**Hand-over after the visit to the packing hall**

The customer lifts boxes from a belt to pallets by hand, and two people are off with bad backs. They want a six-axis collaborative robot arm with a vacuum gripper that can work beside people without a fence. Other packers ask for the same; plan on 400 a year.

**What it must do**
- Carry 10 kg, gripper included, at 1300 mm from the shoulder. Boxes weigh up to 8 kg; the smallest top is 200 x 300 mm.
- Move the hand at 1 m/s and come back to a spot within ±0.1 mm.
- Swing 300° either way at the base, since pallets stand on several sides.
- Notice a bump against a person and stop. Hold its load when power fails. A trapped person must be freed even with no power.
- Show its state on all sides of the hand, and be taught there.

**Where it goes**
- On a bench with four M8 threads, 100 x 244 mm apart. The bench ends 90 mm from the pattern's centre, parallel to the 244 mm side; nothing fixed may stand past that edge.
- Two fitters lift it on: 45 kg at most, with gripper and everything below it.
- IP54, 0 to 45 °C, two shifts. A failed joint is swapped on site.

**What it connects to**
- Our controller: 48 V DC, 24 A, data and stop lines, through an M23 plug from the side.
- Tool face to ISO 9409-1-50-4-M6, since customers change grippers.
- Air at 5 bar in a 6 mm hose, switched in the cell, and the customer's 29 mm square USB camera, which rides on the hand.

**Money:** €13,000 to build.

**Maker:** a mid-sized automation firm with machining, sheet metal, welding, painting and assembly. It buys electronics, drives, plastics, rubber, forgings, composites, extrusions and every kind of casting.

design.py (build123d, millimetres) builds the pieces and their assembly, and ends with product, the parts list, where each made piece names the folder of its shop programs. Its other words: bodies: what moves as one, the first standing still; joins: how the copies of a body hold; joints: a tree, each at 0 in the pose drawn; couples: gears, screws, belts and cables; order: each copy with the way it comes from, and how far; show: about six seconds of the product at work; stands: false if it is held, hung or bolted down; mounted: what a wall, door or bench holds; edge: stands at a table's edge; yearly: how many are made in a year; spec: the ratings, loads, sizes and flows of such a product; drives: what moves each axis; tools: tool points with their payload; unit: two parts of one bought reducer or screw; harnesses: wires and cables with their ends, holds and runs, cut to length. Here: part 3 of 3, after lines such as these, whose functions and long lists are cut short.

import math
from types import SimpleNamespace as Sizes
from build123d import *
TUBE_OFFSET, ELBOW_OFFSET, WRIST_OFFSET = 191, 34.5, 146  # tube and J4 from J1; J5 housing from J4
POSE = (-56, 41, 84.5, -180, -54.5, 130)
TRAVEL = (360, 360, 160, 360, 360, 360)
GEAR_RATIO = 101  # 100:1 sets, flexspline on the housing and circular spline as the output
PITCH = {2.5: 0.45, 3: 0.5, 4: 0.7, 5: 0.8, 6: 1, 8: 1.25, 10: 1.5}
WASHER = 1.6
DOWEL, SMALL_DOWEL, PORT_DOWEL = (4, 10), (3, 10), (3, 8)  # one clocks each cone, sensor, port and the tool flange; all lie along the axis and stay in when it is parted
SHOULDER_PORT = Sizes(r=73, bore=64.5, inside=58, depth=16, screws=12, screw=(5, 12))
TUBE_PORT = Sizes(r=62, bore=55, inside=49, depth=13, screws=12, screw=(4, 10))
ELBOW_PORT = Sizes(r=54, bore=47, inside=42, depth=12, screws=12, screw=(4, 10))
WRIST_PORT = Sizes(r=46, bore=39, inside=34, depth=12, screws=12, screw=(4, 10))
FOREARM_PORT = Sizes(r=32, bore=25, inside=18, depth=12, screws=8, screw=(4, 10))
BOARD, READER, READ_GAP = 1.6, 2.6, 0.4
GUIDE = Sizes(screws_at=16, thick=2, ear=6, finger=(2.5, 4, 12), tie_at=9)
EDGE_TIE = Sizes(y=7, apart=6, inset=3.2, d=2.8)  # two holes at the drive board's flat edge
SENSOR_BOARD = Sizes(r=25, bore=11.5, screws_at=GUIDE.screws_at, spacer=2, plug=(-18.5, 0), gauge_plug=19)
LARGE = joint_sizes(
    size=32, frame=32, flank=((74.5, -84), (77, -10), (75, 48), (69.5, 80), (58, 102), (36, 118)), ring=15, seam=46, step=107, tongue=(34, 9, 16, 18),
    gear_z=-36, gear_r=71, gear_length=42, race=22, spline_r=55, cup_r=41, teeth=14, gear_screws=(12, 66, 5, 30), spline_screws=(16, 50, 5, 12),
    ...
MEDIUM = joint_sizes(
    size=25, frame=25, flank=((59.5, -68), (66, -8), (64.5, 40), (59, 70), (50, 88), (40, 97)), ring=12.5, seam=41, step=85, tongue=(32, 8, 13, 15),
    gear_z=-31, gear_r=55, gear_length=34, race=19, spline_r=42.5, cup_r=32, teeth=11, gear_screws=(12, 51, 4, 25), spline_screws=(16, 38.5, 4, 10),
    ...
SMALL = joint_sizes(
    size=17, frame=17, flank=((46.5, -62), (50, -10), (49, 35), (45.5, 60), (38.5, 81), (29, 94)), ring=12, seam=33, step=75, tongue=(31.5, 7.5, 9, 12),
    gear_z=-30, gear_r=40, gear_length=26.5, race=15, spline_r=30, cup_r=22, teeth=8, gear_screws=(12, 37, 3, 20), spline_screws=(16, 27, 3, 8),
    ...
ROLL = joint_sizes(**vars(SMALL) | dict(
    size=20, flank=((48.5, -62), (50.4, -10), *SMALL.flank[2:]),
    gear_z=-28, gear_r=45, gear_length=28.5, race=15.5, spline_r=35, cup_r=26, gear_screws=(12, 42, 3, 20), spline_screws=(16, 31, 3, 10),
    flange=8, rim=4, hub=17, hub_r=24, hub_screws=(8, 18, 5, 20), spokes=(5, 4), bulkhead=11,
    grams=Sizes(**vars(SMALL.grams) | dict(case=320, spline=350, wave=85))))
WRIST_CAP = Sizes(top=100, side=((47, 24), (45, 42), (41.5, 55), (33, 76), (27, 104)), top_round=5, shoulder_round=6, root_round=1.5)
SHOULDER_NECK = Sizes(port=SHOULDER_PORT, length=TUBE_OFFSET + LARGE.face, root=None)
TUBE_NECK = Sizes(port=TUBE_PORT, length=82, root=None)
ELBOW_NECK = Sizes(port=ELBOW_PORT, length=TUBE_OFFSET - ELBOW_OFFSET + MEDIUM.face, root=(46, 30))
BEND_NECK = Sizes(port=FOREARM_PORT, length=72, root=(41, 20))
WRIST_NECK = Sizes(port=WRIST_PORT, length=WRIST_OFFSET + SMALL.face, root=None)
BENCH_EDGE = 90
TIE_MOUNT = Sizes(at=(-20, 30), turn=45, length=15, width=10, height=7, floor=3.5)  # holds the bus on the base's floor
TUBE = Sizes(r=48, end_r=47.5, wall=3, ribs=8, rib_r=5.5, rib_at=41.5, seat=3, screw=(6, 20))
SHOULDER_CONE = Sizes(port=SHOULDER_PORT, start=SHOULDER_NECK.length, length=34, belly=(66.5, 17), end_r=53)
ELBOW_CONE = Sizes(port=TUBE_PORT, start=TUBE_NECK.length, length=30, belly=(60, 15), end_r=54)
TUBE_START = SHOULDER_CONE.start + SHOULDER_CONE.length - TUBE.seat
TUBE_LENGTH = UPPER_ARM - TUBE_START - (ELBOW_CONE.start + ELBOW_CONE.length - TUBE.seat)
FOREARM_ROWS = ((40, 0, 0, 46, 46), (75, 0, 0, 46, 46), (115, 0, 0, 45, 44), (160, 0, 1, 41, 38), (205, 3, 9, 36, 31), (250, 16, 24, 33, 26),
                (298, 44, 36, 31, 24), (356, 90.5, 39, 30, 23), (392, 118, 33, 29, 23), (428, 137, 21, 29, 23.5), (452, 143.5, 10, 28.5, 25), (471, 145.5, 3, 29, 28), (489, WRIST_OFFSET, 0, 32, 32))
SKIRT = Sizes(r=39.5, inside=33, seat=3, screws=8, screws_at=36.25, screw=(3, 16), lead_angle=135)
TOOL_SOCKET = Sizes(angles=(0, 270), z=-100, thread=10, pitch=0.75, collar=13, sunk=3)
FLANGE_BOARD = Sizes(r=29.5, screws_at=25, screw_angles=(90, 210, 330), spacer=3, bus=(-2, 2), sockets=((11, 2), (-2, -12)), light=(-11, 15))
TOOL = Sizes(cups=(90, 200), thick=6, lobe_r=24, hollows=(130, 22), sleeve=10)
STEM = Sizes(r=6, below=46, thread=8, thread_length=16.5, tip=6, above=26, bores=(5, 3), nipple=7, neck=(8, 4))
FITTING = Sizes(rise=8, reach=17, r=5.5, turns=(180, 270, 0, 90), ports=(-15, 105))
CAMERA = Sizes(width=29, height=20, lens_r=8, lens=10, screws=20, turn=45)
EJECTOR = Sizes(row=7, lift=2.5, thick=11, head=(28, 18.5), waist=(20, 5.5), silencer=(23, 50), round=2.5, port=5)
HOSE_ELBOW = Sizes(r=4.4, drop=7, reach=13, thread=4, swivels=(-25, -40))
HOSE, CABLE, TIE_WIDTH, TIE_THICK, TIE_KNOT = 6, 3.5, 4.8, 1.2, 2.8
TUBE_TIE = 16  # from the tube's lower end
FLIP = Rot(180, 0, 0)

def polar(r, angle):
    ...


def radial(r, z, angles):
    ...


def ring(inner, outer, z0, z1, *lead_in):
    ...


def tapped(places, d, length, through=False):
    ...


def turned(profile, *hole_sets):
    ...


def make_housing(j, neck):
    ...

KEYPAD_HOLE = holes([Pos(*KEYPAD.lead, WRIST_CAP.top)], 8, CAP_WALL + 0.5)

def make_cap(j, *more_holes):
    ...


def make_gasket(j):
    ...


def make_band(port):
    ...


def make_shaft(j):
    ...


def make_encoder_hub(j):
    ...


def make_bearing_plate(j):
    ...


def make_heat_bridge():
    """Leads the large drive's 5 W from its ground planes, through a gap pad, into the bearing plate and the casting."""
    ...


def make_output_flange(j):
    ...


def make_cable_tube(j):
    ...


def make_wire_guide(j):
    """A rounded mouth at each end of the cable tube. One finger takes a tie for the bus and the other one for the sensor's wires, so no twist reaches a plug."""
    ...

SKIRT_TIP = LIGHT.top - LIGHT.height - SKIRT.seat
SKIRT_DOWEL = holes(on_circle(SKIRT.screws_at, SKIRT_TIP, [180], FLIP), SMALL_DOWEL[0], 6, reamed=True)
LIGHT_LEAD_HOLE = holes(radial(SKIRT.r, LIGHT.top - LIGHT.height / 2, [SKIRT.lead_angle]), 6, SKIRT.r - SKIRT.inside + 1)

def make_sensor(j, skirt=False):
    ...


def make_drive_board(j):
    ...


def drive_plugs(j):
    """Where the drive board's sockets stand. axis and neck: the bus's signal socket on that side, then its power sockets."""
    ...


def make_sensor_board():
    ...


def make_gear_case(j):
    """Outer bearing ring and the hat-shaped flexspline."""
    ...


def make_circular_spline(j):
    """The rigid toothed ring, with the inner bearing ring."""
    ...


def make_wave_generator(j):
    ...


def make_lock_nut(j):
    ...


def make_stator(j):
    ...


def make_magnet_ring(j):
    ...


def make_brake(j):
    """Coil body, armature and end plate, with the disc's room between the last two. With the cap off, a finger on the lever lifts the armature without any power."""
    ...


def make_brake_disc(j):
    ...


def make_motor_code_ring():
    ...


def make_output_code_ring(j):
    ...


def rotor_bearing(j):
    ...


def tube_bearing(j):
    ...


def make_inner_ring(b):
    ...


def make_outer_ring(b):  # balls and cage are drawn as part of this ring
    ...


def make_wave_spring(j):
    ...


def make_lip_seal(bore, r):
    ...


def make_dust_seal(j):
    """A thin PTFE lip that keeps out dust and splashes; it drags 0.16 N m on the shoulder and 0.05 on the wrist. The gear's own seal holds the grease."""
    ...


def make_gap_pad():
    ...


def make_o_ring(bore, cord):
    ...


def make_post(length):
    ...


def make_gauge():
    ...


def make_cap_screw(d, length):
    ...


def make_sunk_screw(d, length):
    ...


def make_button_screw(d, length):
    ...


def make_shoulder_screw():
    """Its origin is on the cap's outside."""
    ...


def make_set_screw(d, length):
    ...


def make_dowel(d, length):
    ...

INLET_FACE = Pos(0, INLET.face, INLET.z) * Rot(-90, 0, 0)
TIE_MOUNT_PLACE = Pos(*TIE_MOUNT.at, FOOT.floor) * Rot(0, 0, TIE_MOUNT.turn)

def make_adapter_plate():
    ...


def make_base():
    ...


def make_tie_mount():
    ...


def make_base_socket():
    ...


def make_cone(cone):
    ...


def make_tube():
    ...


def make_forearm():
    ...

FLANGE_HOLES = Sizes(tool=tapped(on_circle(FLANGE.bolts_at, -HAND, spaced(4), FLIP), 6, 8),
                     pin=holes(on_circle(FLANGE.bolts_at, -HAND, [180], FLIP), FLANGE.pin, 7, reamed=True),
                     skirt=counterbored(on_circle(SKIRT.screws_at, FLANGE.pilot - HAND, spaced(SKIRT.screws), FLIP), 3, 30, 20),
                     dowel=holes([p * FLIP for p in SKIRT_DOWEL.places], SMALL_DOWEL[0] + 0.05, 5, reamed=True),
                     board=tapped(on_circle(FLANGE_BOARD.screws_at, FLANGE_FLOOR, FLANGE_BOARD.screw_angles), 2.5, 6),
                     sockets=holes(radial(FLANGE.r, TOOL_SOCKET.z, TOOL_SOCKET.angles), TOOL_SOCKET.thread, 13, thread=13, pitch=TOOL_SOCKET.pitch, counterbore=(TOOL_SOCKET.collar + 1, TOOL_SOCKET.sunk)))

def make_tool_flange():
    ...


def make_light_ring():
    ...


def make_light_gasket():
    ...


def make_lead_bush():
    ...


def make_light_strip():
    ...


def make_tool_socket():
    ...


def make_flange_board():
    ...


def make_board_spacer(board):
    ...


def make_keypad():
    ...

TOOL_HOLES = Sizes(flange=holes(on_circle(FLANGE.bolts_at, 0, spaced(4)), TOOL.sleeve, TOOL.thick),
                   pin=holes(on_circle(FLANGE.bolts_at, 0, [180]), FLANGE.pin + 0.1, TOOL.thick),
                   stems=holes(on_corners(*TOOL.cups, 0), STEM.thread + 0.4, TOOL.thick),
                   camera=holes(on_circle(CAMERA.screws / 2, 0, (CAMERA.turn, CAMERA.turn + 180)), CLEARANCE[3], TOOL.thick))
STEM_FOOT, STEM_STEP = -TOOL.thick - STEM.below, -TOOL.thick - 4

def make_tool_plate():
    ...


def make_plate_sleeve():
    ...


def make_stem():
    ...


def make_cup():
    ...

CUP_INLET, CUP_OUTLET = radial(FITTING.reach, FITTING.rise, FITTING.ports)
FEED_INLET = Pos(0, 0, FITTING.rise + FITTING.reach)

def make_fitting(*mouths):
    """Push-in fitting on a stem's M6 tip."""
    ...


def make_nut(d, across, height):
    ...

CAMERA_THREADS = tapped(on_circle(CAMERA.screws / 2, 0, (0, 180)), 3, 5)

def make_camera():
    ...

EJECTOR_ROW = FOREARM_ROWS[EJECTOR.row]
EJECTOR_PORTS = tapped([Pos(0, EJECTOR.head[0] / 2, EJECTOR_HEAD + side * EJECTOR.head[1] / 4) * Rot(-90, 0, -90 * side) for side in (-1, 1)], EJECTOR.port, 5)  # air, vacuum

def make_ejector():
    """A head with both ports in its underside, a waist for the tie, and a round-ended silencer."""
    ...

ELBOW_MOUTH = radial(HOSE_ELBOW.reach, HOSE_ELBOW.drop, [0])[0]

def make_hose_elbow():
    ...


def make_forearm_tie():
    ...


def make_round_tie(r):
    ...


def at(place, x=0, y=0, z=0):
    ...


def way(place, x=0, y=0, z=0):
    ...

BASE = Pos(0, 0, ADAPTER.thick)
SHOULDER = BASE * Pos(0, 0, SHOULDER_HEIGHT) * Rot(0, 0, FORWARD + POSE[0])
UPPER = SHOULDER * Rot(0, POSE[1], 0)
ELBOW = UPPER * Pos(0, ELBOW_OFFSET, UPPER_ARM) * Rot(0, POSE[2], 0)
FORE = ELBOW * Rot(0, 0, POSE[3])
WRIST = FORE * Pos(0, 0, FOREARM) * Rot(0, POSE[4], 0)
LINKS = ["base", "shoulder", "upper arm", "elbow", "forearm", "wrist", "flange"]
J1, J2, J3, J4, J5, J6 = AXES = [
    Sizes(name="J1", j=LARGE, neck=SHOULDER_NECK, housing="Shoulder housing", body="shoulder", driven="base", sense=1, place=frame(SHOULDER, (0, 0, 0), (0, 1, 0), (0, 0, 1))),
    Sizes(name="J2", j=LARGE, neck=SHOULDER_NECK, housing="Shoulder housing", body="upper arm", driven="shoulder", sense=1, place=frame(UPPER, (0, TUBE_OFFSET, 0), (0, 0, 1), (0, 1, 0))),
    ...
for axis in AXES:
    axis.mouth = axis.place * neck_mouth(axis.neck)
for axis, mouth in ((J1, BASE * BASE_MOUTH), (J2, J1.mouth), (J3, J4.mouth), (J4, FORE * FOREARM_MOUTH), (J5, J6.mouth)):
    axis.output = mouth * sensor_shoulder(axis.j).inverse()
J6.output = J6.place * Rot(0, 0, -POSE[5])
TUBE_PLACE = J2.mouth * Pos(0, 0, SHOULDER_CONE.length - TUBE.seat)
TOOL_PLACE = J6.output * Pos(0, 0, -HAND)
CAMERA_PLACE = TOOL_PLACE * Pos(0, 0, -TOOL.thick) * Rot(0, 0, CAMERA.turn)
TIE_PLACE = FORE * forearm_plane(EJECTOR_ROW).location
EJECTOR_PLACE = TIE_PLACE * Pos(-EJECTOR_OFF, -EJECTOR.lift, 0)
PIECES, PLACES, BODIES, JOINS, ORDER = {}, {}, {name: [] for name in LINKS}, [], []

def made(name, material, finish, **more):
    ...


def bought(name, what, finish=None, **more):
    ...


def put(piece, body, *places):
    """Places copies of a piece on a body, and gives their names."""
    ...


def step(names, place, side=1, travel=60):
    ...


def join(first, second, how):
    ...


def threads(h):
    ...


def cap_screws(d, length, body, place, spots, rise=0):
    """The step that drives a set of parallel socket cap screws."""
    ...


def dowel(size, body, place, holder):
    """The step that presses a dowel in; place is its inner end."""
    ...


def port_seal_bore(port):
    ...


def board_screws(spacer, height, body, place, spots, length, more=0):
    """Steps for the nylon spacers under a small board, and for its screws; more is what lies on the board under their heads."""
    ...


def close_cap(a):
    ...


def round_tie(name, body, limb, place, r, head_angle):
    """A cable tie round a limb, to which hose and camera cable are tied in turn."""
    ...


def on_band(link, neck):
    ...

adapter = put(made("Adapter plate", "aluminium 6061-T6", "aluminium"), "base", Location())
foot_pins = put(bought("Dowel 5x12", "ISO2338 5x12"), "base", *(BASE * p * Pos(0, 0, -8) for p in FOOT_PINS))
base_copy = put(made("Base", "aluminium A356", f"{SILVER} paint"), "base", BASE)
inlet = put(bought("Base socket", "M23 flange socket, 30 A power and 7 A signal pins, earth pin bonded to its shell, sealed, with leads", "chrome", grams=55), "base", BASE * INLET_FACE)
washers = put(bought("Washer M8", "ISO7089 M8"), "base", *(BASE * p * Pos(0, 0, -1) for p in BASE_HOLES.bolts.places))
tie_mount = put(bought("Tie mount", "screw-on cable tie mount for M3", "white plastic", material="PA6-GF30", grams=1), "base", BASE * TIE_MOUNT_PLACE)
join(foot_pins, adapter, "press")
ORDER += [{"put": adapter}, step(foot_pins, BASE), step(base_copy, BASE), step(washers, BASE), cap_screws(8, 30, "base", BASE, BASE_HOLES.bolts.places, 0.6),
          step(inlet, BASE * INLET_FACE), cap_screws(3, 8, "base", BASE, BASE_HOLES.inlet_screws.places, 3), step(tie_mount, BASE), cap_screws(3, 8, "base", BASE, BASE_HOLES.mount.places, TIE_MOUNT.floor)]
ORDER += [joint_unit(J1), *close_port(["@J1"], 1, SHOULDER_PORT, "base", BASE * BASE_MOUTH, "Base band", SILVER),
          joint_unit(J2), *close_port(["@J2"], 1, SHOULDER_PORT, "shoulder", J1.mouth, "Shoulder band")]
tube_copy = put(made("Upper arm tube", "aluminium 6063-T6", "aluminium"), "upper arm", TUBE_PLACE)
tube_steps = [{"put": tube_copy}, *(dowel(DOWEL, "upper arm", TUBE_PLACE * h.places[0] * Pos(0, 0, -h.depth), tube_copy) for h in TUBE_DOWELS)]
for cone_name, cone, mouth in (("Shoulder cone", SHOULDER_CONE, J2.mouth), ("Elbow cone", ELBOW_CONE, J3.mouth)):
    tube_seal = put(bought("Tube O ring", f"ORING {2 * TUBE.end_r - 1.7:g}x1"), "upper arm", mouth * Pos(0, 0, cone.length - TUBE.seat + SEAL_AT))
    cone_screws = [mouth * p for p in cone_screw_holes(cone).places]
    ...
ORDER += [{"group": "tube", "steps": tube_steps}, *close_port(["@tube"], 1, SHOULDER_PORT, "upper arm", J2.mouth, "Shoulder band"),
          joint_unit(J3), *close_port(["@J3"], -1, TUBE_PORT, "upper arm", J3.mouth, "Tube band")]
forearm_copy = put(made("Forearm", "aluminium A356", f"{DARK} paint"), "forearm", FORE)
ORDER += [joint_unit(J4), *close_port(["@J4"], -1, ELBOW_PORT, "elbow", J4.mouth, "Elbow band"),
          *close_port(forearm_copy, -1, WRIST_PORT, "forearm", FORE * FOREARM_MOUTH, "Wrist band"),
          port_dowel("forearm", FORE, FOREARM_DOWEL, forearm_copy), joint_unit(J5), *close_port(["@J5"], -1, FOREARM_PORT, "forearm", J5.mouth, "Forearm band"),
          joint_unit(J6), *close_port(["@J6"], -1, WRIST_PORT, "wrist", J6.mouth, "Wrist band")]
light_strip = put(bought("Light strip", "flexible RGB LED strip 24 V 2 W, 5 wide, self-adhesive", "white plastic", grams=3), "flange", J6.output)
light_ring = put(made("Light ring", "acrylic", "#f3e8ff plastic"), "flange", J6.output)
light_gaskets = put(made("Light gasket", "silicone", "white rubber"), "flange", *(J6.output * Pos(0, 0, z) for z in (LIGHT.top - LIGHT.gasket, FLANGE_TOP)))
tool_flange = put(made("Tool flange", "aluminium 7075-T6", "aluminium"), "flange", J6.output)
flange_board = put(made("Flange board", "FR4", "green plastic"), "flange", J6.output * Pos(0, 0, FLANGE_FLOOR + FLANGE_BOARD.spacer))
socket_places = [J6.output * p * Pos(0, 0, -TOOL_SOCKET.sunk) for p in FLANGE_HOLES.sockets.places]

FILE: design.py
socket_thread = [{"male": True, "d": TOOL_SOCKET.thread, "pitch": TOOL_SOCKET.pitch, "from": [0, 0, 0], "to": [0, 0, -8]}]
tool_sockets = put(bought("Tool socket", "M8 panel socket, 8 pins, 1.5 A, with leads", "blackened steel", grams=6, threads=socket_thread), "flange", *socket_places)
flange_spacers, flange_board_screws = board_screws("Flange board spacer", FLANGE_BOARD.spacer, "flange", J6.output, FLANGE_HOLES.board.places, 10)
join(light_strip, J6.sensor, "glue")
ORDER += [*(step(names, J6.output, -1) for names in (light_gaskets[:1], light_strip, light_ring, light_gaskets[1:])),
          dowel(SMALL_DOWEL, "flange", J6.output * SKIRT_DOWEL.places[0] * Pos(0, 0, -SKIRT_DOWEL.depth), J6.sensor),
          {"group": "flange", "steps": [{"put": tool_flange}, flange_spacers, step(flange_board, J6.output), flange_board_screws, *(step([s], p) for s, p in zip(tool_sockets, socket_places))]},
          step(["@flange"], J6.output, -1), cap_screws(*SKIRT.screw, "flange", J6.output, FLANGE_HOLES.skirt.places, -FLANGE_HOLES.skirt.counterbore[1])]

# Caps and teaching keys
keypad_copy = put(bought("Teaching keypad", "membrane keypad, five keys on a resistor ladder, self-adhesive, with leads", "#3a3f4b plastic", grams=4), "wrist", J6.place * Pos(0, 0, WRIST_CAP.top))
for axis in AXES:
    ORDER += close_cap(axis)
join(keypad_copy, J6.cap, "glue")

# Vacuum tool
tool_pin = put(bought("Dowel 6x12", "ISO2338 6x12"), "flange", TOOL_PLACE * TOOL_HOLES.pin.places[0] * Pos(0, 0, -5))
tool_plate = put(made("Tool plate", "acetal (POM)", "white plastic"), "flange", TOOL_PLACE)
sleeves = put(bought("Plate sleeve", "compression limiter 6.6 x 10 x 6", "zinc steel", grams=2), "flange", *(TOOL_PLACE * p for p in TOOL_HOLES.flange.places))
camera_copy = put(bought("Camera", "USB camera 29 x 29 with lens, 5 V 1.5 W", "black plastic", grams=45, threads=threads(CAMERA_THREADS)), "flange", CAMERA_PLACE)
stem_places = [TOOL_PLACE * p for p in TOOL_HOLES.stems.places]
stem_threads = [{"male": True, "d": STEM.thread, "pitch": PITCH[STEM.thread], "from": [0, 0, -3], "to": [0, 0, STEM.thread_length - TOOL.thick]},
                {"male": True, "d": 6, "pitch": PITCH[6], "from": [0, 0, STEM.above - 8], "to": [0, 0, STEM.above]}]
stems = put(made("Cup stem", "stainless steel 303", "stainless steel", threads=stem_threads), "flange", *stem_places)
lower_washers, upper_washers = (put("Washer M8", "flange", *(p * Pos(0, 0, z) for p in stem_places)) for z in (-TOOL.thick - WASHER, 0))
stem_nuts = put(bought("Nut M8", "ISO4032 M8"), "flange", *(p * Pos(0, 0, WASHER) for p in stem_places))
plate_washers = put(bought("Large washer M6", "plain washer 6.4 x 18 x 1.6", "zinc steel", grams=2.8), "flange", *(TOOL_PLACE * p * Pos(0, 0, -TOOL.thick - WASHER) for p in TOOL_HOLES.flange.places))
cups = put(bought("Suction cup", "suction cup 40, silicone, for a barbed nipple", "#e6dfb4 rubber", material="silicone", grams=14), "flange", *(p * Pos(0, 0, STEM_FOOT) for p in stem_places))
fitting_places = [p * Pos(0, 0, STEM.above) * Rot(0, 0, angle) for p, angle in zip(stem_places, FITTING.turns)]
fitting_thread = threads(tapped([Pos(0, 0, -6) * FLIP], 6, 6))
end_fitting = bought("End fitting", "push-in banjo elbow for hose 6, M6 female", "black plastic", grams=10, threads=fitting_thread)
two_way = bought("Two way fitting", "push-in double banjo for hose 6, M6 female", "black plastic", grams=12, threads=fitting_thread)
feed_fitting = bought("Feed fitting", "push-in run tee for hose 6, M6 female", "black plastic", grams=12, threads=fitting_thread)
fittings = [put(piece, "flange", p)[0] for piece, p in zip((end_fitting, two_way, two_way, feed_fitting), fitting_places)]
ejector = put(bought("Ejector", "vacuum ejector with silencer, 5 bar, M5 ports", "#d8d5d2 plastic", grams=30, threads=threads(EJECTOR_PORTS)), "forearm", EJECTOR_PLACE)
elbow_places = [EJECTOR_PLACE * p * Rot(0, 0, angle) for p, angle in zip(EJECTOR_PORTS.places, HOSE_ELBOW.swivels)]
elbow_thread = [{"male": True, "d": EJECTOR.port, "pitch": EJECTOR_PORTS.pitch, "from": [0, 0, 0], "to": [0, 0, -HOSE_ELBOW.thread]}]
hose_elbows = put(bought("Hose elbow", "push-in swivel elbow for hose 6, M5 male", "black plastic", grams=5, threads=elbow_thread), "forearm", *elbow_places)
forearm_tie = put(bought("Forearm tie", "cable tie 4.8 x 300", "black plastic", material="PA6", grams=2), "forearm", TIE_PLACE)
tube_tie = round_tie("Tube tie", "upper arm", tube_copy[0], UPPER * Pos(0, TUBE_OFFSET, TUBE_START + TUBE_TIE), TUBE.r, 35)
shoulder_tie = round_tie("Shoulder tie", "shoulder", "Shoulder band-1", on_band(SHOULDER, SHOULDER_NECK), SHOULDER_PORT.r, 270)
elbow_tie = round_tie("Elbow tie", "elbow", "Elbow band-1", on_band(ELBOW, ELBOW_NECK), ELBOW_PORT.r, 200)
wrist_tie = round_tie("Wrist tie", "wrist", "Wrist band-2", on_band(WRIST, WRIST_NECK), WRIST_PORT.r, 90)
join(tool_pin, tool_flange, "press")
join(forearm_copy + ejector, forearm_tie, "tie")
JOINS += [[cup, stem, "snap"] for cup, stem in zip(cups, stems)]
ORDER += [step(tool_pin, TOOL_PLACE, -1),
          {"group": "tool", "steps": [{"put": tool_plate}, step(sleeves, TOOL_PLACE), step(lower_washers, TOOL_PLACE, -1), step(stems, TOOL_PLACE, -1),
                                      step(upper_washers, TOOL_PLACE), step(stem_nuts, TOOL_PLACE), step(fittings, TOOL_PLACE), step(cups, TOOL_PLACE, -1),
                                      step(camera_copy, TOOL_PLACE, -1), cap_screws(3, 10, "flange", TOOL_PLACE, TOOL_HOLES.camera.places)]},
          step(["@tool"], TOOL_PLACE, -1), step(plate_washers, TOOL_PLACE, -1), cap_screws(6, 14, "flange", J6.output, FLANGE_HOLES.tool.places, TOOL.thick + WASHER),
          {"group": "ejector", "steps": [{"put": ejector}, *(step([elbow], p) for elbow, p in zip(hose_elbows, elbow_places))]}, {"put": ["@ejector"], "from": way(TIE_PLACE, x=-1), "travel": 30},
          *({"put": tie, "in_place": "tied"} for tie in (forearm_tie, tube_tie.copy, shoulder_tie.copy, elbow_tie.copy, wrist_tie.copy))]

# ================================================================ Wiring
# +48V (motors, logic, tool): from the controller, behind its 24 A breaker (50 A for 2 s), on two AWG16 pairs as far as J3 (25 A in PTFE); on from there behind a 15 A fuse, on one pair (15.6 A).
#   The drives draw no more than 18 A (J1, J2), 11 A (J3) and 4.5 A (wrist); the loaded arm at its 1 m/s about 14 A in all. Each drive has a fuse of its own, and the flange one of 2.5 A.
#   The rail stays on in a stop, so the controller's dump resistor takes the braking energy. Should a fuse open, that drive's comparator turns its bridge off at 56 V and a suppressor takes the rest.
# STOP_A (48 V, fused at 1 A) and STOP_B (48 V, 1.3 A, fused at 2 A): each through one contact of the controller's stop circuit; no motor can feed either.
#   STOP_A alone supplies the gate drivers and holds a second switch in each brake's return; STOP_B alone supplies the brakes and enables the gate drivers. Losing either ends torque and closes the brakes.
# RESCUE (48 V, 0.6 A, fused at 1 A): from the controller's battery through a hold-to-run key, and dead otherwise. It feeds brakes and logic through diodes, but neither gates nor motors:
#   with the stop pressed or the mains off, the brake chosen on the pendant opens, and is pulsed so that the joint can't run away. With no supply at all, each brake has a lever under its cap.
# +12V (gate drivers, from STOP_A), +5V (encoders, 0.25 A) and +3V3 (logic, torque sensor): made on each drive board. +24V (tool, light ring, 3 A): made on the flange board.
# TOOL1_24V and TOOL2_24V (1.5 A each): the tool sockets' supplies, each from +24V behind a 2 A fuse.
# Earth and the arm cable's screen end on the base socket's shell, which is screwed to a bare face of the base. CAN is a twisted pair as far as J6's drive board and half of a star quad from there to the flange, without a jacket so that it bears the joints' twist.
# Each joint: motor on the three half bridges (J3), brake (J4), sensor board (J5), both encoders read on the board itself.
# Torque has two channels. Each has its own gauge bridge and converter at the sensor, its own serial lines with counter and CRC, and its own processor and CAN node on the drive board.
#   The processors compare torque and angles with each other and report apart to the controller; either one alone ends torque and closes the brake.
# Last drive board: teaching keys on J6, flange on J7. Tool sockets and light strip: J2, J3 and J4 of the flange board. Camera: its own USB cable outside the arm.
HARNESSES = []
SENSOR_WIRES = [("+3V3", "red"), ("ASK_A", "brown"), ("TORQUE_A", "white"), ("GND", "black"), ("TORQUE_B", "grey"), ("ASK_B", "blue")]
# Opposite webs make one bridge. Torque shears them alike, so the second is fed the other way round: torque adds up, and side force and tilt cancel.
# Its outer leads change places at the gauge, so all four plugs have the same pins.
GAUGE_NETS = [("+3V3", signal, "GND") for signal in ("A_PLUS", "B_PLUS", "A_MINUS", "B_MINUS")]
SIGNAL_WIRES = [("STOP_A", "AWG26 PTFE flex orange", 0.1), ("CANH", "yellow", 0.05), ("CANL", "green", 0.05), ("STOP_B", "AWG24 PTFE flex violet", 1.3), ("RESCUE", "AWG26 PTFE flex white", 0.6)]
CAN_PAIR = {"kind": "2xAWG28 thin-wall PTFE twisted pair, 15 mm lay, torsion robot cable without jacket", "d": 1.4}
BUS_REFS = {"axis": ("J10", "J11", "J12"), "neck": ("J20", "J21", "J22")}


def plug(board, ref, **more):
    return {"board": board[0], "ref": ref, **more}


def leads(unit, place, pitch):
    """Wires that leave a bought unit along the place's z, side by side along its y."""
    return {"on": unit[0], "by": "lead", "at": at(place), "out": way(place, z=1), "row": way(place, y=1), "pitch": pitch}


def harness(name, after, first, second, run, wires, holds=None, **cover):
    """wires: net, size and colour, amps; from pin 1 on, the same at both ends."""
    HARNESSES.append({"name": name, "after": after, "ends": {"a": first, "b": second}, "holds": holds or {}, "runs": [{"via": ["a", *run, "b"], **cover}],
                      "wires": [[net, f"a.{pin}", f"b.{pin}", wire, amps] for pin, (net, wire, amps) in enumerate(wires, 1)]})


def with_can_pair(wires):
    """A harness's wires and cables: CANH and CANL are the cores of one twisted pair."""
    pair = [w for w in wires if w[0].startswith("CAN")]
    first, second = (end.split(".")[0] for end in pair[0][1:3])
    cores = [[net, a.split(".")[1], b.split(".")[1], colour, amps] for net, a, b, colour, amps in pair]
    return {"wires": [w for w in wires if w not in pair], "cables": [{**CAN_PAIR, "from": first, "to": second, "cores": cores}]}


def on_finger(a, guide, place, side, bundle):
    """Tied against the inside of a wire guide's finger."""
    return {"tie": guide[0], "at": at(place, side * (a.j.tube_bore - 0.4 - bundle / 2), 0, GUIDE.tie_at), "along": way(place, z=1)}


def through_joint(a, side, bundle, slack):
    """The ties at both ends of a hollow joint, and the run between them that takes its twist."""
    j = a.j
    span = j.board_z - j.hub_face + SENSOR_BOARD.spacer + 2 * (BOARD + GUIDE.tie_at)
    holds = {"front": on_finger(a, a.front_guide, a.front_guide_place, side, bundle), "back": on_finger(a, a.back_guide, a.board_top, side, bundle)}
    x, y, _ = way(a.place.inverse() * a.front_guide_place, x=1)
    wound = math.degrees(math.atan2(y, x))
    if a is J2:  # the other way round, clear of the bus
        wound -= math.copysign(360, wound)
    along_the_wall = [at(a.place, *polar(side * (j.tube_bore - 2.5), share * wound), j.board_z - share * (j.board_z - j.hub_face)) for share in (0.75, 0.5, 0.25)]
    return holds, {"via": ["front", round(span + slack), *along_the_wall, "back"], "cover": "twisted"}


def wire_joint(a):
    j, h, plugs, board = a.j, a.place, drive_plugs(a.j), f"@{a.name} drive"
    motor_wire, motor, brake = {32: ("AWG14", 140, 70), 25: ("AWG20", 115, 70), 17: ("AWG20", 105, 65)}[j.frame]  # and cut lengths
    strands = 2 if j is MEDIUM else 1  # leads and contacts a phase
    top, lead_x = j.board_z + {32: 40, 25: 29, 17: 26}[j.frame], (j.plate_flat + j.stator_r - 1.5) / 2
    harness(f"{a.name} motor", board, leads(a.stator, h * Pos(lead_x, 0, j.stack_z + j.stack + j.end_turns), 2.8 / strands), plug(a.board, "J3", fitted_in_place=True),
            [motor, at(h, j.flat + 3.5, -3, j.brake_z + 3), at(h, j.flat + 3.5, -12, j.board_z), at(h, j.flat - 5, -18, top - 10), at(h, 9, plugs.motor[1] + 8, top)],
            [(phase, f"{motor_wire} PTFE {colour}", j.amps / strands) for phase, colour in zip("UVW", ("brown", "black", "grey")) for _ in range(strands)])
    harness(f"{a.name} brake", board, leads(a.brake, h * radial(j.brake_r, j.brake_z + 5, [14])[0], 1.2), plug(a.board, "J4"),
            [brake, at(h, j.flat + 4, 1, j.board_z - 5), at(h, j.flat + 3, -2, j.board_z + 10), at(h, j.flat, -4, j.board_z + 18)],
            [("COIL", "AWG26 PTFE violet", 0.35), ("BRAKE", "AWG26 PTFE blue", 0.35)])
    holds, inside = through_joint(a, -1, 3, 2)
    HARNESSES.append({"name": f"{a.name} torque sensor", "after": board, "ends": {"a": plug(a.sensor_board, "J1"), "b": plug(a.board, "J5")}, "holds": holds,
                      "runs": [["a", 30, at(a.sensor_board_place, SENSOR_BOARD.plug[0] / 2, 4, 19), "front"], inside, ["back", 35, at(a.board_top, plugs.sensor[0] + 8, -4, 20), "b"]],
                      "wires": [[net, f"a.{pin}", f"b.{pin}", f"AWG28 PTFE flex {colour}", 0.01] for pin, (net, colour) in enumerate(SENSOR_WIRES, 1)]})
    for k, (place, nets) in enumerate(zip(a.gauge_places, GAUGE_NETS)):
        tabs = place * Pos(0, 0, 0.5) * Rot(0, 0, 180 * nets[1].endswith("MINUS"))
        harness(f"{a.name} gauge {k + 1}", a.sensor_board[0], leads(a.gauges[k:], tabs, 1), plug(a.sensor_board, f"J{2 + k}", keyed="each reaches one socket only"),
                [{32: 54, 25: 39, 20: 37, 17: 32}[j.size], at(place, SENSOR_BOARD.gauge_plug + 5 - j.gauge_r, 0, j.gauge_z - j.hub_face + 16.5)],
                [(net, f"AWG30 PTFE {colour}", 0.002) for net, colour in zip(nets, ("red", "white", "black"))])


def bus_plugs(a, side, name, hold, **more):
    """One end of a bus: its plugs on a drive board, and their short arches to the tie."""
    j, ends, runs = a.j, {}, []
    tie_x, tie_y = (j.tube_bore - 3, 0) if side == "axis" else (j.flat - 12, EDGE_TIE.y)
    lengths = {"axis": {32: (45, 43, 50), 25: (40, 45), 17: (45, 42)}, "neck": {32: (45, 48, 52), 25: (45, 47, 50), 17: (45, 46)}}[side][j.frame]
    for k, ((x, y), ref, length) in enumerate(zip(getattr(drive_plugs(j), side), BUS_REFS[side], lengths)):
        ends[f"{name}{k}"] = plug(a.board, ref, keyed="marked; like sockets have the same pins", **more)
        runs.append({"via": [f"{name}{k}", length, at(a.board_top, (x + tie_x) / 2, (y + tie_y) / 2, 29 if k else 21), hold], **({} if k else {"cover": "twisted"})})
    return ends, runs


def edge_tie(a, bundle, **more):
    """Tied down through two holes at the drive board's flat edge, in reach with the cap off."""
    return {"tie": a.board[0], "at": at(a.board_top, a.j.flat - EDGE_TIE.inset, EDGE_TIE.y, bundle / 2 + 0.3), "along": way(a.place, x=1), **more}


def down_the_neck(a):
    j = a.j
    return [at(a.place, j.flat + 7, EDGE_TIE.y, j.board_z - 3), at(a.place, j.flat + 9, EDGE_TIE.y, j.brake_top - 3), at(a.place, j.sleeve_r + 14, 3, j.sleeve_top - 4)]


def bus_wires(pairs, amps, rail="+48V"):
    poles = (("GND", "black"), (rail, "red"))
    return [*([net, f"a0.{pin}", f"b0.{pin}", wire, load] for pin, (net, wire, load) in enumerate(SIGNAL_WIRES, 1)),
            *([net, f"a{k + 1}.{pin}", f"b{k + 1}.{pin}", f"AWG16 PTFE flex {colour}", amps / pairs] for k in range(pairs) for pin, (net, colour) in enumerate(poles, 1))]


BUNDLE = {1: 5.6, 2: 6.8}  # across its sleeve, by the number of power pairs


def bus(name, own, neighbour, pairs, amps, length, *on_the_way, rail="+48V", bow=()):
    """Threaded, tied and plugged in its own joint on the bench. Its tail goes on along the axis into the neighbour, so that its whole length takes the twist."""
    joined = f"@{max(own.name, neighbour.name)}"
    (first, first_runs), (second, second_runs) = bus_plugs(own, "axis", "a", "back"), bus_plugs(neighbour, "neck", "b", "edge", after=joined)
    holds = {"back": on_finger(own, own.back_guide, own.board_top, 1, BUNDLE[pairs]), "edge": edge_tie(neighbour, BUNDLE[pairs], after=joined)}
    top, *lower = down_the_neck(neighbour)
    rise = [at(neighbour.place, *p) for p in bow] or lower[::-1]
    trunk = {"via": ["back", length, at(own.place, z=own.j.floor), at(own.front_guide_place), *on_the_way, *rise, top, "edge"], "cover": "braid"}
    HARNESSES.append({"name": name, "after": f"@{own.name} drive", "ends": first | second, "holds": holds, "runs": [*first_runs, trunk, *second_runs], **with_can_pair(bus_wires(pairs, amps, rail))})


def base_bus():
    """Tied on the base's floor and behind J1, and free between, so that its whole length takes the twist; its coil lets it be threaded with J1 held above the base."""
    ends, runs = bus_plugs(J1, "axis", "b", "back")
    holds = {"floor": {"tie": tie_mount[0], "at": at(BASE * TIE_MOUNT_PLACE, z=TIE_MOUNT.height + BUNDLE[2] / 2 + 0.3), "along": way(BASE * TIE_MOUNT_PLACE, x=1)},
             "back": on_finger(J1, J1.back_guide, J1.board_top, 1, BUNDLE[2])}
    coil = [at(BASE, *p) for p in ((-42, 0, 11), (-25, -34, 10), (12, -37, 10), (28, -16, 10), (13, -1, 14))]
    trunk = {"via": ["floor", 395, *coil, at(J1.front_guide_place), at(J1.place, z=LARGE.floor), "back"], "cover": "braid"}
    HARNESSES.append({"name": "Base bus", "after": "@J1", "ends": {"a": leads(inlet, BASE * INLET_FACE * Pos(0, 0, -12) * FLIP * Rot(0, 0, 90), 1.9), **ends}, "holds": holds,
                      "runs": [{"via": ["a", 58, "floor"], "cover": "twisted"}, trunk, *runs], **with_can_pair([[net, f"a.{pin}", *rest] for pin, (net, _, *rest) in enumerate(bus_wires(2, 24), 1)])})


def upper_arm_bus():
    (first, first_runs), (second, second_runs) = bus_plugs(J2, "neck", "a", "J2"), bus_plugs(J3, "neck", "b", "J3")
    trunk = {"via": ["J2", 655, *down_the_neck(J2), at(TUBE_PLACE, z=TUBE_LENGTH / 2), *down_the_neck(J3)[::-1], "J3"], "cover": "twisted"}
    HARNESSES.append({"name": "Upper arm bus", "after": "@J3", "ends": first | second, "holds": {a.name: edge_tie(a, BUNDLE[2]) for a in (J2, J3)},
                      "runs": [*first_runs, trunk, *second_runs], **with_can_pair(bus_wires(2, 24))})


def flange_bus():
    """A twisted star quad: CANH lies opposite CANL, and the supply opposite its return."""
    holds, inside = through_joint(J6, 1, 3, 2)
    service_loop = [at(J6.output, x, y, SKIRT_TIP - down) for x, y, down in ((-8, -10, 8), (-21, -6, 6), (-18, 4, 3), (-8, 3, 3))]
    wires = [("TOOL_48V", "red", 1.7), ("GND", "black", 1.7), *SIGNAL_WIRES[1:3]]
    HARNESSES.append({"name": "Flange bus", "after": "@J6 drive", "ends": {"a": plug(J6.board, "J7"), "b": plug(flange_board, "J1")}, "holds": holds,
                      "runs": [{"via": ["a", 55, at(J6.board_top, -12, 6, 28), "back"], "cover": "twisted"}, inside, {"via": ["front", 65, *service_loop, "b"], "cover": "twisted"}],
                      "wires": [[net, f"a.{pin}", f"b.{pin}", f"AWG24 PTFE flex {colour}", amps] for pin, (net, colour, amps) in enumerate(wires, 1)]})


for axis in AXES:
    wire_joint(axis)
base_bus()
bus("Shoulder bus", J2, J1, 2, 24, 295, bow=((66, 2, 5), (60, 9, 18), (55, 10, 38)))
upper_arm_bus()
bus("Elbow bus", J3, J4, 1, 14, 255, rail="WRIST_48V>+48V")
bus("Forearm bus", J4, J5, 1, 10, 705, *(at(FORE, 0, y, z) for z, y, *_ in FOREARM_ROWS[2:]))
bus("Wrist bus", J5, J6, 1, 6, 265, bow=((50, -5, -3), (39, -18, 4), (35, -17, 22), (37, -1, 36)))
flange_bus()
harness("Light ring", light_ring[0], leads(light_strip, J6.output * LIGHT_LEAD_HOLE.places[0] * FLIP, 1), plug(flange_board, "J4", fitted_in_place=True, keyed="marked"), [75, at(J6.output, -8, 22, SKIRT_TIP - 3)],
        [(net, f"AWG30 PTFE {colour}", 0.08) for net, colour in (("+24V", "white"), ("RED", "red"), ("GREEN", "green"), ("BLUE", "blue"))], cover="sleeve")
for k, place in enumerate(socket_places):
    one, two, three = (3 * k + i for i in (1, 2, 3))
    supply = f"TOOL{k + 1}_24V"
    nets = (f"IN{one}", f"OUT{one}", f"OUT{two}", f"OUT{three}", supply, f"IN{three}", f"IN{two}", "GND")
    harness(f"Tool socket {k + 1}", tool_sockets[k], leads(tool_sockets[k:], place * Pos(0, 0, -8) * FLIP, 0.9), plug(flange_board, f"J{2 + k}", fitted_in_place=True, keyed="each reaches one socket only"),
            [32, at(place, -9, 0, -23)], [(net, f"AWG26 PTFE {colour}", 1.5 if net in (supply, "GND") else 0.05) for net, colour in zip(nets, "white brown green yellow grey pink blue red".split())])
harness("Teaching keys", "@flange", leads(keypad_copy, J6.place * KEYPAD_HOLE.places[0] * FLIP, 1.2), plug(J6.board, "J6"), [95],
        [("KEYS", "AWG30 PTFE white", 0.001), ("GND", "AWG30 PTFE black", 0.001)])


# ---------------------------------------------------------------- Air hoses and camera cable, in loose loops outside the arm
# They are tied to every link, so that each loop crosses one joint and winds round it through the axis's whole travel.
# This takes fuller loops than a dress cut for the palletizing moves alone
# A valve in the cell, open without power, switches the air; when it shuts, the cups vent through the ejector and let go
AIR_HOSE, CAMERA_CABLE = {"kind": "blue PU hose", "d": HOSE}, {"kind": "black USB robot cable", "d": CABLE, "amps": 0.3}


def hose_port(unit, place):
    return {"on": unit, "by": "fitting", "at": at(place), "out": way(place, z=1)}


def cup_port(k, mouth):
    return hose_port(fittings[k], fitting_places[k] * mouth)


def hold(place, **how):
    return {"at": at(place), "along": way(place, z=1), **how}


def strapped(tie, across, angle, slant, rise=0):
    """Tied to the tie round a limb, slanting across it and rising from it."""
    return hold(tie.place * Rot(0, 0, angle) * Pos(tie.r + TIE_THICK + TIE_KNOT + across / 2, 0, 0) * Rot(-slant, rise, 0), tie=tie.copy[0])


def loop(first, length, last, link=Location(), *points):
    return [first, length, *(at(link, *p) for p in points), last]


def dress_the_arm():
    """Hose and cable run together as far as the tube, apart from there to the ejector, and together again round the wrist."""
    both, (air, vacuum), feed = HOSE + CABLE, (p * ELBOW_MOUTH for p in elbow_places), fitting_places[3]
    ends = {"bench": {"by": "open", "at": [BENCH_EDGE + 10, 90, -40], "out": [0.9, 0, -0.4]},
            "air": hose_port(hose_elbows[0], air), "vacuum": hose_port(hose_elbows[1], vacuum), "cups": cup_port(3, FEED_INLET),
            "camera": leads(camera_copy, CAMERA_PLACE * radial(CAMERA.width / 2, 5 - CAMERA.height, [0])[0], 1)}
    holds = {"shoulder": strapped(shoulder_tie, both, 182, 115), "tube": strapped(tube_tie, both, 238, 30, -8),
             "elbow": strapped(elbow_tie, HOSE, 35, -65), "below elbow": strapped(elbow_tie, CABLE, 20, -65),
             "forearm": strapped(Sizes(copy=forearm_tie, place=TIE_PLACE, r=EJECTOR_ROW[4]), CABLE, 80, 20),
             "wrist": strapped(wrist_tie, both, 300, -35, -3),
             "tool": hold(feed * Rot(0, 0, FITTING.ports[0]) * Pos(0, -FITTING.r - TIE_KNOT, 0) * Rot(0, -155, 0), tie=fittings[3]),
             "joined": hold(vacuum * Pos(0, 0, 40), body="forearm"), "parted": hold(feed * FEED_INLET * Pos(0, 0, 15) * FLIP, body="flange")}
    runs = [loop("bench", 890, "shoulder", Location(), (200, 110, -140), (190, 25, -270), (140, -80, -210), (135, -80, 0)),
            loop("shoulder", 770, "tube", SHOULDER, (-115, 90, 40), (-170, 100, 150), (-220, 130, 100), (-170, 160, 20), (-60, 175, 105)),
            loop("tube", 640, "elbow", UPPER, (-45, 110, 330), (-75, 65, 500), (-75, 62, 580)),
            loop("elbow", 600, "air", ELBOW, (100, 80, 30), (105, 70, 130), (65, 30, 250)),
            loop("tube", 670, "below elbow", UPPER, (-15, 100, 330), (-45, 55, 500), (-55, 58, 570)),
            loop("below elbow", 730, "forearm", ELBOW, (100, 75, 50), (150, 50, 200), (90, -10, 290)),
            loop("forearm", 88, "joined"), loop("vacuum", 40, "joined"),
            loop("joined", 615, "wrist", WRIST, (-90, 62, -62), (0, 66, -54), (90, 60, -42), (160, 30, 10), (140, 5, 60), (75, 25, 62)),
            loop("wrist", 560, "parted", WRIST, (-60, 95, 52), (-125, 75, 52), (-135, 15, 55), (-80, -45, 55), (-20, -85, 50)),
            loop("parted", 15, "cups"), loop("parted", 42, "tool"),
            loop("tool", 240, "camera", WRIST, (50, -135, 130), (10, -100, 145), (-35, -30, 142))]
    lines = (AIR_HOSE, "bench", "air"), (AIR_HOSE, "vacuum", "cups"), (CAMERA_CABLE, "bench", "camera")
    HARNESSES.append({"name": "Hoses and camera cable", "ends": ends, "holds": holds, "runs": runs, "cables": [{**kind, "from": a, "to": b} for kind, a, b in lines]})


dress_the_arm()
for k, (length, *points) in enumerate(((58,), (174, (-68, 0, STEM.above + FITTING.rise)), (58,)), 1):
    HARNESSES.append({"name": f"Cup hose {k}", "ends": {"a": cup_port(k, CUP_OUTLET), "b": cup_port(k - 1, CUP_INLET)},
                      "runs": [loop("a", length, "b", TOOL_PLACE, *points)], "cables": [{**AIR_HOSE, "from": "a", "to": "b"}]})


def copies(piece, shape):
    return [place * shape for place in PLACES[piece]]


if __name__ == "__main__":
    assembly = Compound(children=[
        *copies("Adapter plate", make_adapter_plate()),  # Adapter plate
        *copies("Base", make_base()),  # Base
        *copies("Base socket", make_base_socket()),  # Base socket
        *copies("Tie mount", make_tie_mount()),  # Tie mount
        *copies("Washer M8", turned(ring(4.2, 8, 0, WASHER))),  # Washer M8
        *copies("Shoulder housing", make_housing(LARGE, SHOULDER_NECK)),  # Shoulder housing
        *copies("Lip seal 32", make_lip_seal(LARGE.track_r, LARGE.seal_r)),  # Lip seal 32
        *copies("Bearing outer ring 32", make_outer_ring(rotor_bearing(LARGE))),  # Bearing outer ring 32
        *copies("Bearing inner ring 32", make_inner_ring(rotor_bearing(LARGE))),  # Bearing inner ring 32
        *copies("Stator 32", make_stator(LARGE)),  # Stator 32
        *copies("Magnet rotor 32", make_magnet_ring(LARGE)),  # Magnet rotor 32
        *copies("Rotor shaft 32", make_shaft(LARGE)),  # Rotor shaft 32
        *copies("Wave spring 32", make_wave_spring(LARGE)),  # Wave spring 32
        *copies("Bearing plate 32", make_bearing_plate(LARGE)),  # Bearing plate 32
        *copies("Board post 32", make_post(LARGE.post)),  # Board post 32
        *copies("Brake 32", make_brake(LARGE)),  # Brake 32
        *copies("Brake disc 32", make_brake_disc(LARGE)),  # Brake disc 32
        *copies("Encoder hub 32", make_encoder_hub(LARGE)),  # Encoder hub 32
        *copies("Motor code ring", make_motor_code_ring()),  # Motor code ring
        *copies("Flexspline and outer ring 32", make_gear_case(LARGE)),  # Flexspline and outer ring 32
        *copies("Circular spline 32", make_circular_spline(LARGE)),  # Circular spline 32
        *copies("Wave generator 32", make_wave_generator(LARGE)),  # Wave generator 32
        *copies("Lock nut 32", make_lock_nut(LARGE)),  # Lock nut 32
        *copies("Gear O ring 32", make_o_ring(2 * LARGE.spline_r + 6.4, 1)),  # Gear O ring 32
        *copies("Spline O ring 32", make_o_ring(2 * LARGE.cup_r + 2.4, 1)),  # Spline O ring 32
        *copies("Nose seal 32", make_lip_seal(LARGE.end_r, LARGE.nose_seal_r)),  # Nose seal 32
        *copies("Output flange 32", make_output_flange(LARGE)),  # Output flange 32
        *copies("Cable tube 32", make_cable_tube(LARGE)),  # Cable tube 32
        *copies("Torque sensor 32", make_sensor(LARGE)),  # Torque sensor 32
        *copies("Dust seal 32", make_dust_seal(LARGE)),  # Dust seal 32
        *copies("Strain gauge", make_gauge()),  # Strain gauge
        *copies("Sensor board", make_sensor_board()),  # Sensor board
        *copies("Board spacer", make_board_spacer(SENSOR_BOARD)),  # Board spacer
        *copies("Tube bearing outer ring 20", make_outer_ring(tube_bearing(LARGE))),  # Tube bearing outer ring 20
        *copies("Tube bearing inner ring 20", make_inner_ring(tube_bearing(LARGE))),  # Tube bearing inner ring 20
        *copies("Output code ring 20", make_output_code_ring(LARGE)),  # Output code ring 20
        *copies("Wire guide 18", make_wire_guide(LARGE)),  # Wire guide 18
        *copies("Heat bridge", make_heat_bridge()),  # Heat bridge
        *copies("Gap pad", make_gap_pad()),  # Gap pad
        *copies("Drive board 32", make_drive_board(LARGE)),  # Drive board 32
        *copies("Port O ring 129", make_o_ring(port_seal_bore(SHOULDER_PORT), 1)),  # Port O ring 129
        *copies("Base band", make_band(SHOULDER_PORT)),  # Base band
        *copies("Shoulder band", make_band(SHOULDER_PORT)),  # Shoulder band
        *copies("Upper arm tube", make_tube()),  # Upper arm tube
        *copies("Tube O ring", make_o_ring(2 * TUBE.end_r - 1.7, 1)),  # Tube O ring
        *copies("Shoulder cone", make_cone(SHOULDER_CONE)),  # Shoulder cone
        *copies("Elbow cone", make_cone(ELBOW_CONE)),  # Elbow cone
        *copies("Elbow housing", make_housing(MEDIUM, TUBE_NECK)),  # Elbow housing
        *copies("Lip seal 25", make_lip_seal(MEDIUM.track_r, MEDIUM.seal_r)),  # Lip seal 25
        *copies("Bearing outer ring 25", make_outer_ring(rotor_bearing(MEDIUM))),  # Bearing outer ring 25
        *copies("Bearing inner ring 25", make_inner_ring(rotor_bearing(MEDIUM))),  # Bearing inner ring 25
        *copies("Stator 25", make_stator(MEDIUM)),  # Stator 25
        *copies("Magnet rotor 25", make_magnet_ring(MEDIUM)),  # Magnet rotor 25
        *copies("Rotor shaft 25", make_shaft(MEDIUM)),  # Rotor shaft 25
        *copies("Wave spring 25", make_wave_spring(MEDIUM)),  # Wave spring 25
        *copies("Bearing plate 25", make_bearing_plate(MEDIUM)),  # Bearing plate 25
        *copies("Board post 25", make_post(MEDIUM.post)),  # Board post 25
        *copies("Brake 25", make_brake(MEDIUM)),  # Brake 25
        *copies("Brake disc 25", make_brake_disc(MEDIUM)),  # Brake disc 25
        *copies("Encoder hub 25", make_encoder_hub(MEDIUM)),  # Encoder hub 25
        *copies("Flexspline and outer ring 25", make_gear_case(MEDIUM)),  # Flexspline and outer ring 25
        *copies("Circular spline 25", make_circular_spline(MEDIUM)),  # Circular spline 25
        *copies("Wave generator 25", make_wave_generator(MEDIUM)),  # Wave generator 25
        *copies("Lock nut 25", make_lock_nut(MEDIUM)),  # Lock nut 25
        *copies("Gear O ring 25", make_o_ring(2 * MEDIUM.spline_r + 6.4, 1)),  # Gear O ring 25
        *copies("Spline O ring 25", make_o_ring(2 * MEDIUM.cup_r + 2.4, 1)),  # Spline O ring 25
        *copies("Nose seal 25", make_lip_seal(MEDIUM.end_r, MEDIUM.nose_seal_r)),  # Nose seal 25
        *copies("Output flange 25", make_output_flange(MEDIUM)),  # Output flange 25
        *copies("Cable tube 25", make_cable_tube(MEDIUM)),  # Cable tube 25
        *copies("Torque sensor 25", make_sensor(MEDIUM)),  # Torque sensor 25
        *copies("Dust seal 25", make_dust_seal(MEDIUM)),  # Dust seal 25
        *copies("Drive board 25", make_drive_board(MEDIUM)),  # Drive board 25
        *copies("Port O ring 110", make_o_ring(port_seal_bore(TUBE_PORT), 1)),  # Port O ring 110
        *copies("Tube band", make_band(TUBE_PORT)),  # Tube band
        *copies("Forearm", make_forearm()),  # Forearm
        *copies("Roll housing", make_housing(ROLL, ELBOW_NECK)),  # Roll housing
        *copies("Flexspline and outer ring 20", make_gear_case(ROLL)),  # Flexspline and outer ring 20
        *copies("Circular spline 20", make_circular_spline(ROLL)),  # Circular spline 20
        *copies("Wave generator 20", make_wave_generator(ROLL)),  # Wave generator 20
        *copies("Gear O ring 20", make_o_ring(2 * ROLL.spline_r + 6.4, 1)),  # Gear O ring 20
        *copies("Spline O ring 20", make_o_ring(2 * ROLL.cup_r + 2.4, 1)),  # Spline O ring 20
        *copies("Output flange 20", make_output_flange(ROLL)),  # Output flange 20
        *copies("Dust seal 20", make_dust_seal(ROLL)),  # Dust seal 20
        *copies("Torque sensor 20", make_sensor(ROLL)),  # Torque sensor 20
        *copies("Lip seal 17", make_lip_seal(SMALL.track_r, SMALL.seal_r)),  # Lip seal 17
        *copies("Bearing outer ring 17", make_outer_ring(rotor_bearing(SMALL))),  # Bearing outer ring 17
        *copies("Bearing inner ring 17", make_inner_ring(rotor_bearing(SMALL))),  # Bearing inner ring 17
        *copies("Stator 17", make_stator(SMALL)),  # Stator 17
        *copies("Magnet rotor 17", make_magnet_ring(SMALL)),  # Magnet rotor 17
        *copies("Rotor shaft 17", make_shaft(SMALL)),  # Rotor shaft 17
        *copies("Wave spring 17", make_wave_spring(SMALL)),  # Wave spring 17
        *copies("Bearing plate 17", make_bearing_plate(SMALL)),  # Bearing plate 17
        *copies("Board post 17", make_post(SMALL.post)),  # Board post 17
        *copies("Brake 17", make_brake(SMALL)),  # Brake 17
        *copies("Brake disc 17", make_brake_disc(SMALL)),  # Brake disc 17
        *copies("Encoder hub 17", make_encoder_hub(SMALL)),  # Encoder hub 17
        *copies("Flexspline and outer ring 17", make_gear_case(SMALL)),  # Flexspline and outer ring 17
        *copies("Circular spline 17", make_circular_spline(SMALL)),  # Circular spline 17
        *copies("Wave generator 17", make_wave_generator(SMALL)),  # Wave generator 17
        *copies("Lock nut 17", make_lock_nut(SMALL)),  # Lock nut 17
        *copies("Gear O ring 17", make_o_ring(2 * SMALL.spline_r + 6.4, 1)),  # Gear O ring 17
        *copies("Spline O ring 17", make_o_ring(2 * SMALL.cup_r + 2.4, 1)),  # Spline O ring 17
        *copies("Nose seal 17", make_lip_seal(SMALL.end_r, SMALL.nose_seal_r)),  # Nose seal 17
        *copies("Output flange 17", make_output_flange(SMALL)),  # Output flange 17

        *copies("Cable tube 17", make_cable_tube(SMALL)),  # Cable tube 17
        *copies("Torque sensor 17", make_sensor(SMALL)),  # Torque sensor 17
        *copies("Dust seal 17", make_dust_seal(SMALL)),  # Dust seal 17
        *copies("Tube bearing outer ring 15", make_outer_ring(tube_bearing(SMALL))),  # Tube bearing outer ring 15
        *copies("Tube bearing inner ring 15", make_inner_ring(tube_bearing(SMALL))),  # Tube bearing inner ring 15
        *copies("Output code ring 15", make_output_code_ring(SMALL)),  # Output code ring 15
        *copies("Wire guide 13", make_wire_guide(SMALL)),  # Wire guide 13
        *copies("Drive board 17", make_drive_board(SMALL)),  # Drive board 17
        *copies("Port O ring 94", make_o_ring(port_seal_bore(ELBOW_PORT), 1)),  # Port O ring 94
        *copies("Elbow band", make_band(ELBOW_PORT)),  # Elbow band
        *copies("Port O ring 78", make_o_ring(port_seal_bore(WRIST_PORT), 1)),  # Port O ring 78
        *copies("Wrist band", make_band(WRIST_PORT)),  # Wrist band
        *copies("Port O ring 50", make_o_ring(port_seal_bore(FOREARM_PORT), 1)),  # Port O ring 50
        *copies("Forearm band", make_band(FOREARM_PORT)),  # Forearm band
        *copies("Bend housing", make_housing(SMALL, BEND_NECK)),  # Bend housing
        *copies("Wrist housing", make_housing(SMALL, WRIST_NECK)),  # Wrist housing
        *copies("Flange torque sensor", make_sensor(SMALL, skirt=True)),  # Flange torque sensor
        *copies("Lead bush", make_lead_bush()),  # Lead bush
        *copies("Light strip", make_light_strip()),  # Light strip
        *copies("Light ring", make_light_ring()),  # Light ring
        *copies("Light gasket", make_light_gasket()),  # Light gasket
        *copies("Tool flange", make_tool_flange()),  # Tool flange
        *copies("Flange board", make_flange_board()),  # Flange board
        *copies("Flange board spacer", make_board_spacer(FLANGE_BOARD)),  # Flange board spacer
        *copies("Tool socket", make_tool_socket()),  # Tool socket
        *copies("Teaching keypad", make_keypad()),  # Teaching keypad
        *copies("Cap gasket 32", make_gasket(LARGE)),  # Cap gasket 32
        *copies("Cap 32", make_cap(LARGE)),  # Cap 32
        *copies("Cap gasket 25", make_gasket(MEDIUM)),  # Cap gasket 25
        *copies("Cap 25", make_cap(MEDIUM)),  # Cap 25
        *copies("Cap gasket 17", make_gasket(SMALL)),  # Cap gasket 17
        *copies("Cap 17", make_cap(SMALL)),  # Cap 17
        *copies("Keypad cap", make_cap(SMALL, KEYPAD_HOLE)),  # Keypad cap
        *copies("Tool plate", make_tool_plate()),  # Tool plate
        *copies("Plate sleeve", make_plate_sleeve()),  # Plate sleeve
        *copies("Camera", make_camera()),  # Camera
        *copies("Cup stem", make_stem()),  # Cup stem
        *copies("Nut M8", make_nut(8, 13, 6.8)),  # Nut M8
        *copies("Large washer M6", turned(ring(3.2, 9, 0, WASHER))),  # Large washer M6
        *copies("Suction cup", make_cup()),  # Suction cup
        *copies("End fitting", make_fitting(CUP_INLET)),  # End fitting
        *copies("Two way fitting", make_fitting(CUP_INLET, CUP_OUTLET)),  # Two way fitting
        *copies("Feed fitting", make_fitting(FEED_INLET, CUP_OUTLET)),  # Feed fitting
        *copies("Ejector", make_ejector()),  # Ejector
        *copies("Forearm tie", make_forearm_tie()),  # Forearm tie
        *copies("Hose elbow", make_hose_elbow()),  # Hose elbow
        *copies("Tube tie", make_round_tie(TUBE.r)),  # Tube tie
        *copies("Shoulder tie", make_round_tie(SHOULDER_PORT.r)),  # Shoulder tie
        *copies("Elbow tie", make_round_tie(ELBOW_PORT.r)),  # Elbow tie
        *copies("Wrist tie", make_round_tie(WRIST_PORT.r)),  # Wrist tie
        *copies("Dowel 5x12", make_dowel(5, 12)),  # Dowel 5x12
        *copies("Screw M8x30", make_cap_screw(8, 30)),  # Screw M8x30
        *copies("Screw M3x8", make_cap_screw(3, 8)),  # Screw M3x8
        *copies("Screw M3x25", make_cap_screw(3, 25)),  # Screw M3x25
        *copies("Dowel 3x10", make_dowel(*SMALL_DOWEL)),  # Dowel 3x10
        *copies("Dowel 3x8", make_dowel(*PORT_DOWEL)),  # Dowel 3x8
        *copies("Dowel 4x10", make_dowel(*DOWEL)),  # Dowel 4x10
        *copies("Set screw M3x3", make_set_screw(3, 3)),  # Set screw M3x3
        *copies("Set screw M3x4", make_set_screw(3, 4)),  # Set screw M3x4
        *copies("Nut M2.5", make_nut(2.5, 5, 2)),  # Nut M2.5
        *copies("Screw M2.5x6", make_cap_screw(2.5, 6)),  # Screw M2.5x6
        *copies("Screw M2.5x10", make_cap_screw(2.5, 10)),  # Screw M2.5x10
        *copies("Screw M5x30", make_cap_screw(5, 30)),  # Screw M5x30
        *copies("Screw M5x12", make_cap_screw(5, 12)),  # Screw M5x12
        *copies("Screw M6x25", make_cap_screw(6, 25)),  # Screw M6x25
        *copies("Screw M3x6", make_cap_screw(3, 6)),  # Screw M3x6
        *copies("Port screw M5x12", make_button_screw(5, 12)),  # Port screw M5x12
        *copies("Screw M6x20", make_cap_screw(6, 20)),  # Screw M6x20
        *copies("Cone screw", make_sunk_screw(3, 6)),  # Cone screw
        *copies("Screw M4x25", make_cap_screw(4, 25)),  # Screw M4x25
        *copies("Screw M4x10", make_cap_screw(4, 10)),  # Screw M4x10
        *copies("Screw M4x14", make_cap_screw(4, 14)),  # Screw M4x14
        *copies("Screw M5x16", make_cap_screw(5, 16)),  # Screw M5x16
        *copies("Screw M5x20", make_cap_screw(5, 20)),  # Screw M5x20
        *copies("Port screw M4x10", make_button_screw(4, 10)),  # Port screw M4x10
        *copies("Screw M3x20", make_cap_screw(3, 20)),  # Screw M3x20
        *copies("Screw M3x16", make_cap_screw(3, 16)),  # Screw M3x16
        *copies("Shoulder screw M3", make_shoulder_screw()),  # Shoulder screw M3
        *copies("Dowel 6x12", make_dowel(6, 12)),  # Dowel 6x12
        *copies("Screw M3x10", make_cap_screw(3, 10)),  # Screw M3x10
        *copies("Screw M6x14", make_cap_screw(6, 14)),  # Screw M6x14
    ])

product = {
    "name": "Six-axis collaborative robot arm with vacuum palletizing tool",
    "yearly": 400,
    "pieces": PIECES,
    "bodies": BODIES,
    "joins": JOINS,
    "joints": [*({"name": a.name, "type": "hinge", "on": LINKS[k], "moves": LINKS[k + 1], "at": at(a.place, z=a.j.gear_z - a.j.race / 2), "axis": way(a.place, z=a.sense),
                  "range": [-TRAVEL[k] - POSE[k], TRAVEL[k] - POSE[k]]} for k, a in enumerate(AXES)),
               *({"name": f"{a.name} rotor", "type": "hinge", "on": a.body, "moves": f"{a.name} rotor", "at": at(a.place), "axis": way(a.place, z=a.sense)} for a in AXES)],
    "couples": [{"follows": f"{a.name} rotor", "drive": a.name, "ratio": GEAR_RATIO if a.body == LINKS[k] else -GEAR_RATIO, "between": a.mesh, "unit": True} for k, a in enumerate(AXES)],
    "drives": [{"joint": a.name, "by": a.stator + a.magnets, "rated": a.j.rated, "peak": a.j.peak, "speed": a.j.speed, "brake": True} for a in AXES],
    "tools": [{"on": tool_flange[0], "at": at(TOOL_PLACE), "payload_kg": 10}],
    "harnesses": HARNESSES,
    "order": ORDER,
    "stands": False,
    "mounted": adapter,
    "edge": [1, 0, BENCH_EDGE],
    "show": [{"light": True, "seconds": 0.3},
             {"move": {"J2": -22, "J3": -4, "J5": -26}, "seconds": 0.9},
             {"move": {"J1": 85, "J6": -85}, "seconds": 1.3},
             {"move": {"J2": -30, "J3": 72, "J5": 42}, "seconds": 1},
             {"move": {"J2": -48, "J3": 45, "J5": -3}, "seconds": 0.6},
             {"move": {"J1": 40, "J2": -30, "J3": -89, "J4": 45, "J5": -20, "J6": 0}, "seconds": 1.6},
             {"move": {"J1": 0, "J2": 0, "J3": 0, "J4": 0, "J5": 0, "J6": 0}, "seconds": 1.5}],
    "spec": {"grams": 36500, "volts": 48, "ip": 54, "mates": [[tool_flange[0], "PCD 50"]],
             "flows": [{"of": "air", "bar": 1, "in": at(fitting_places[3] * FEED_INLET, z=-1), "out": at(stem_places[3], z=STEM_FOOT - 15), "bore": 2.5}]},
}
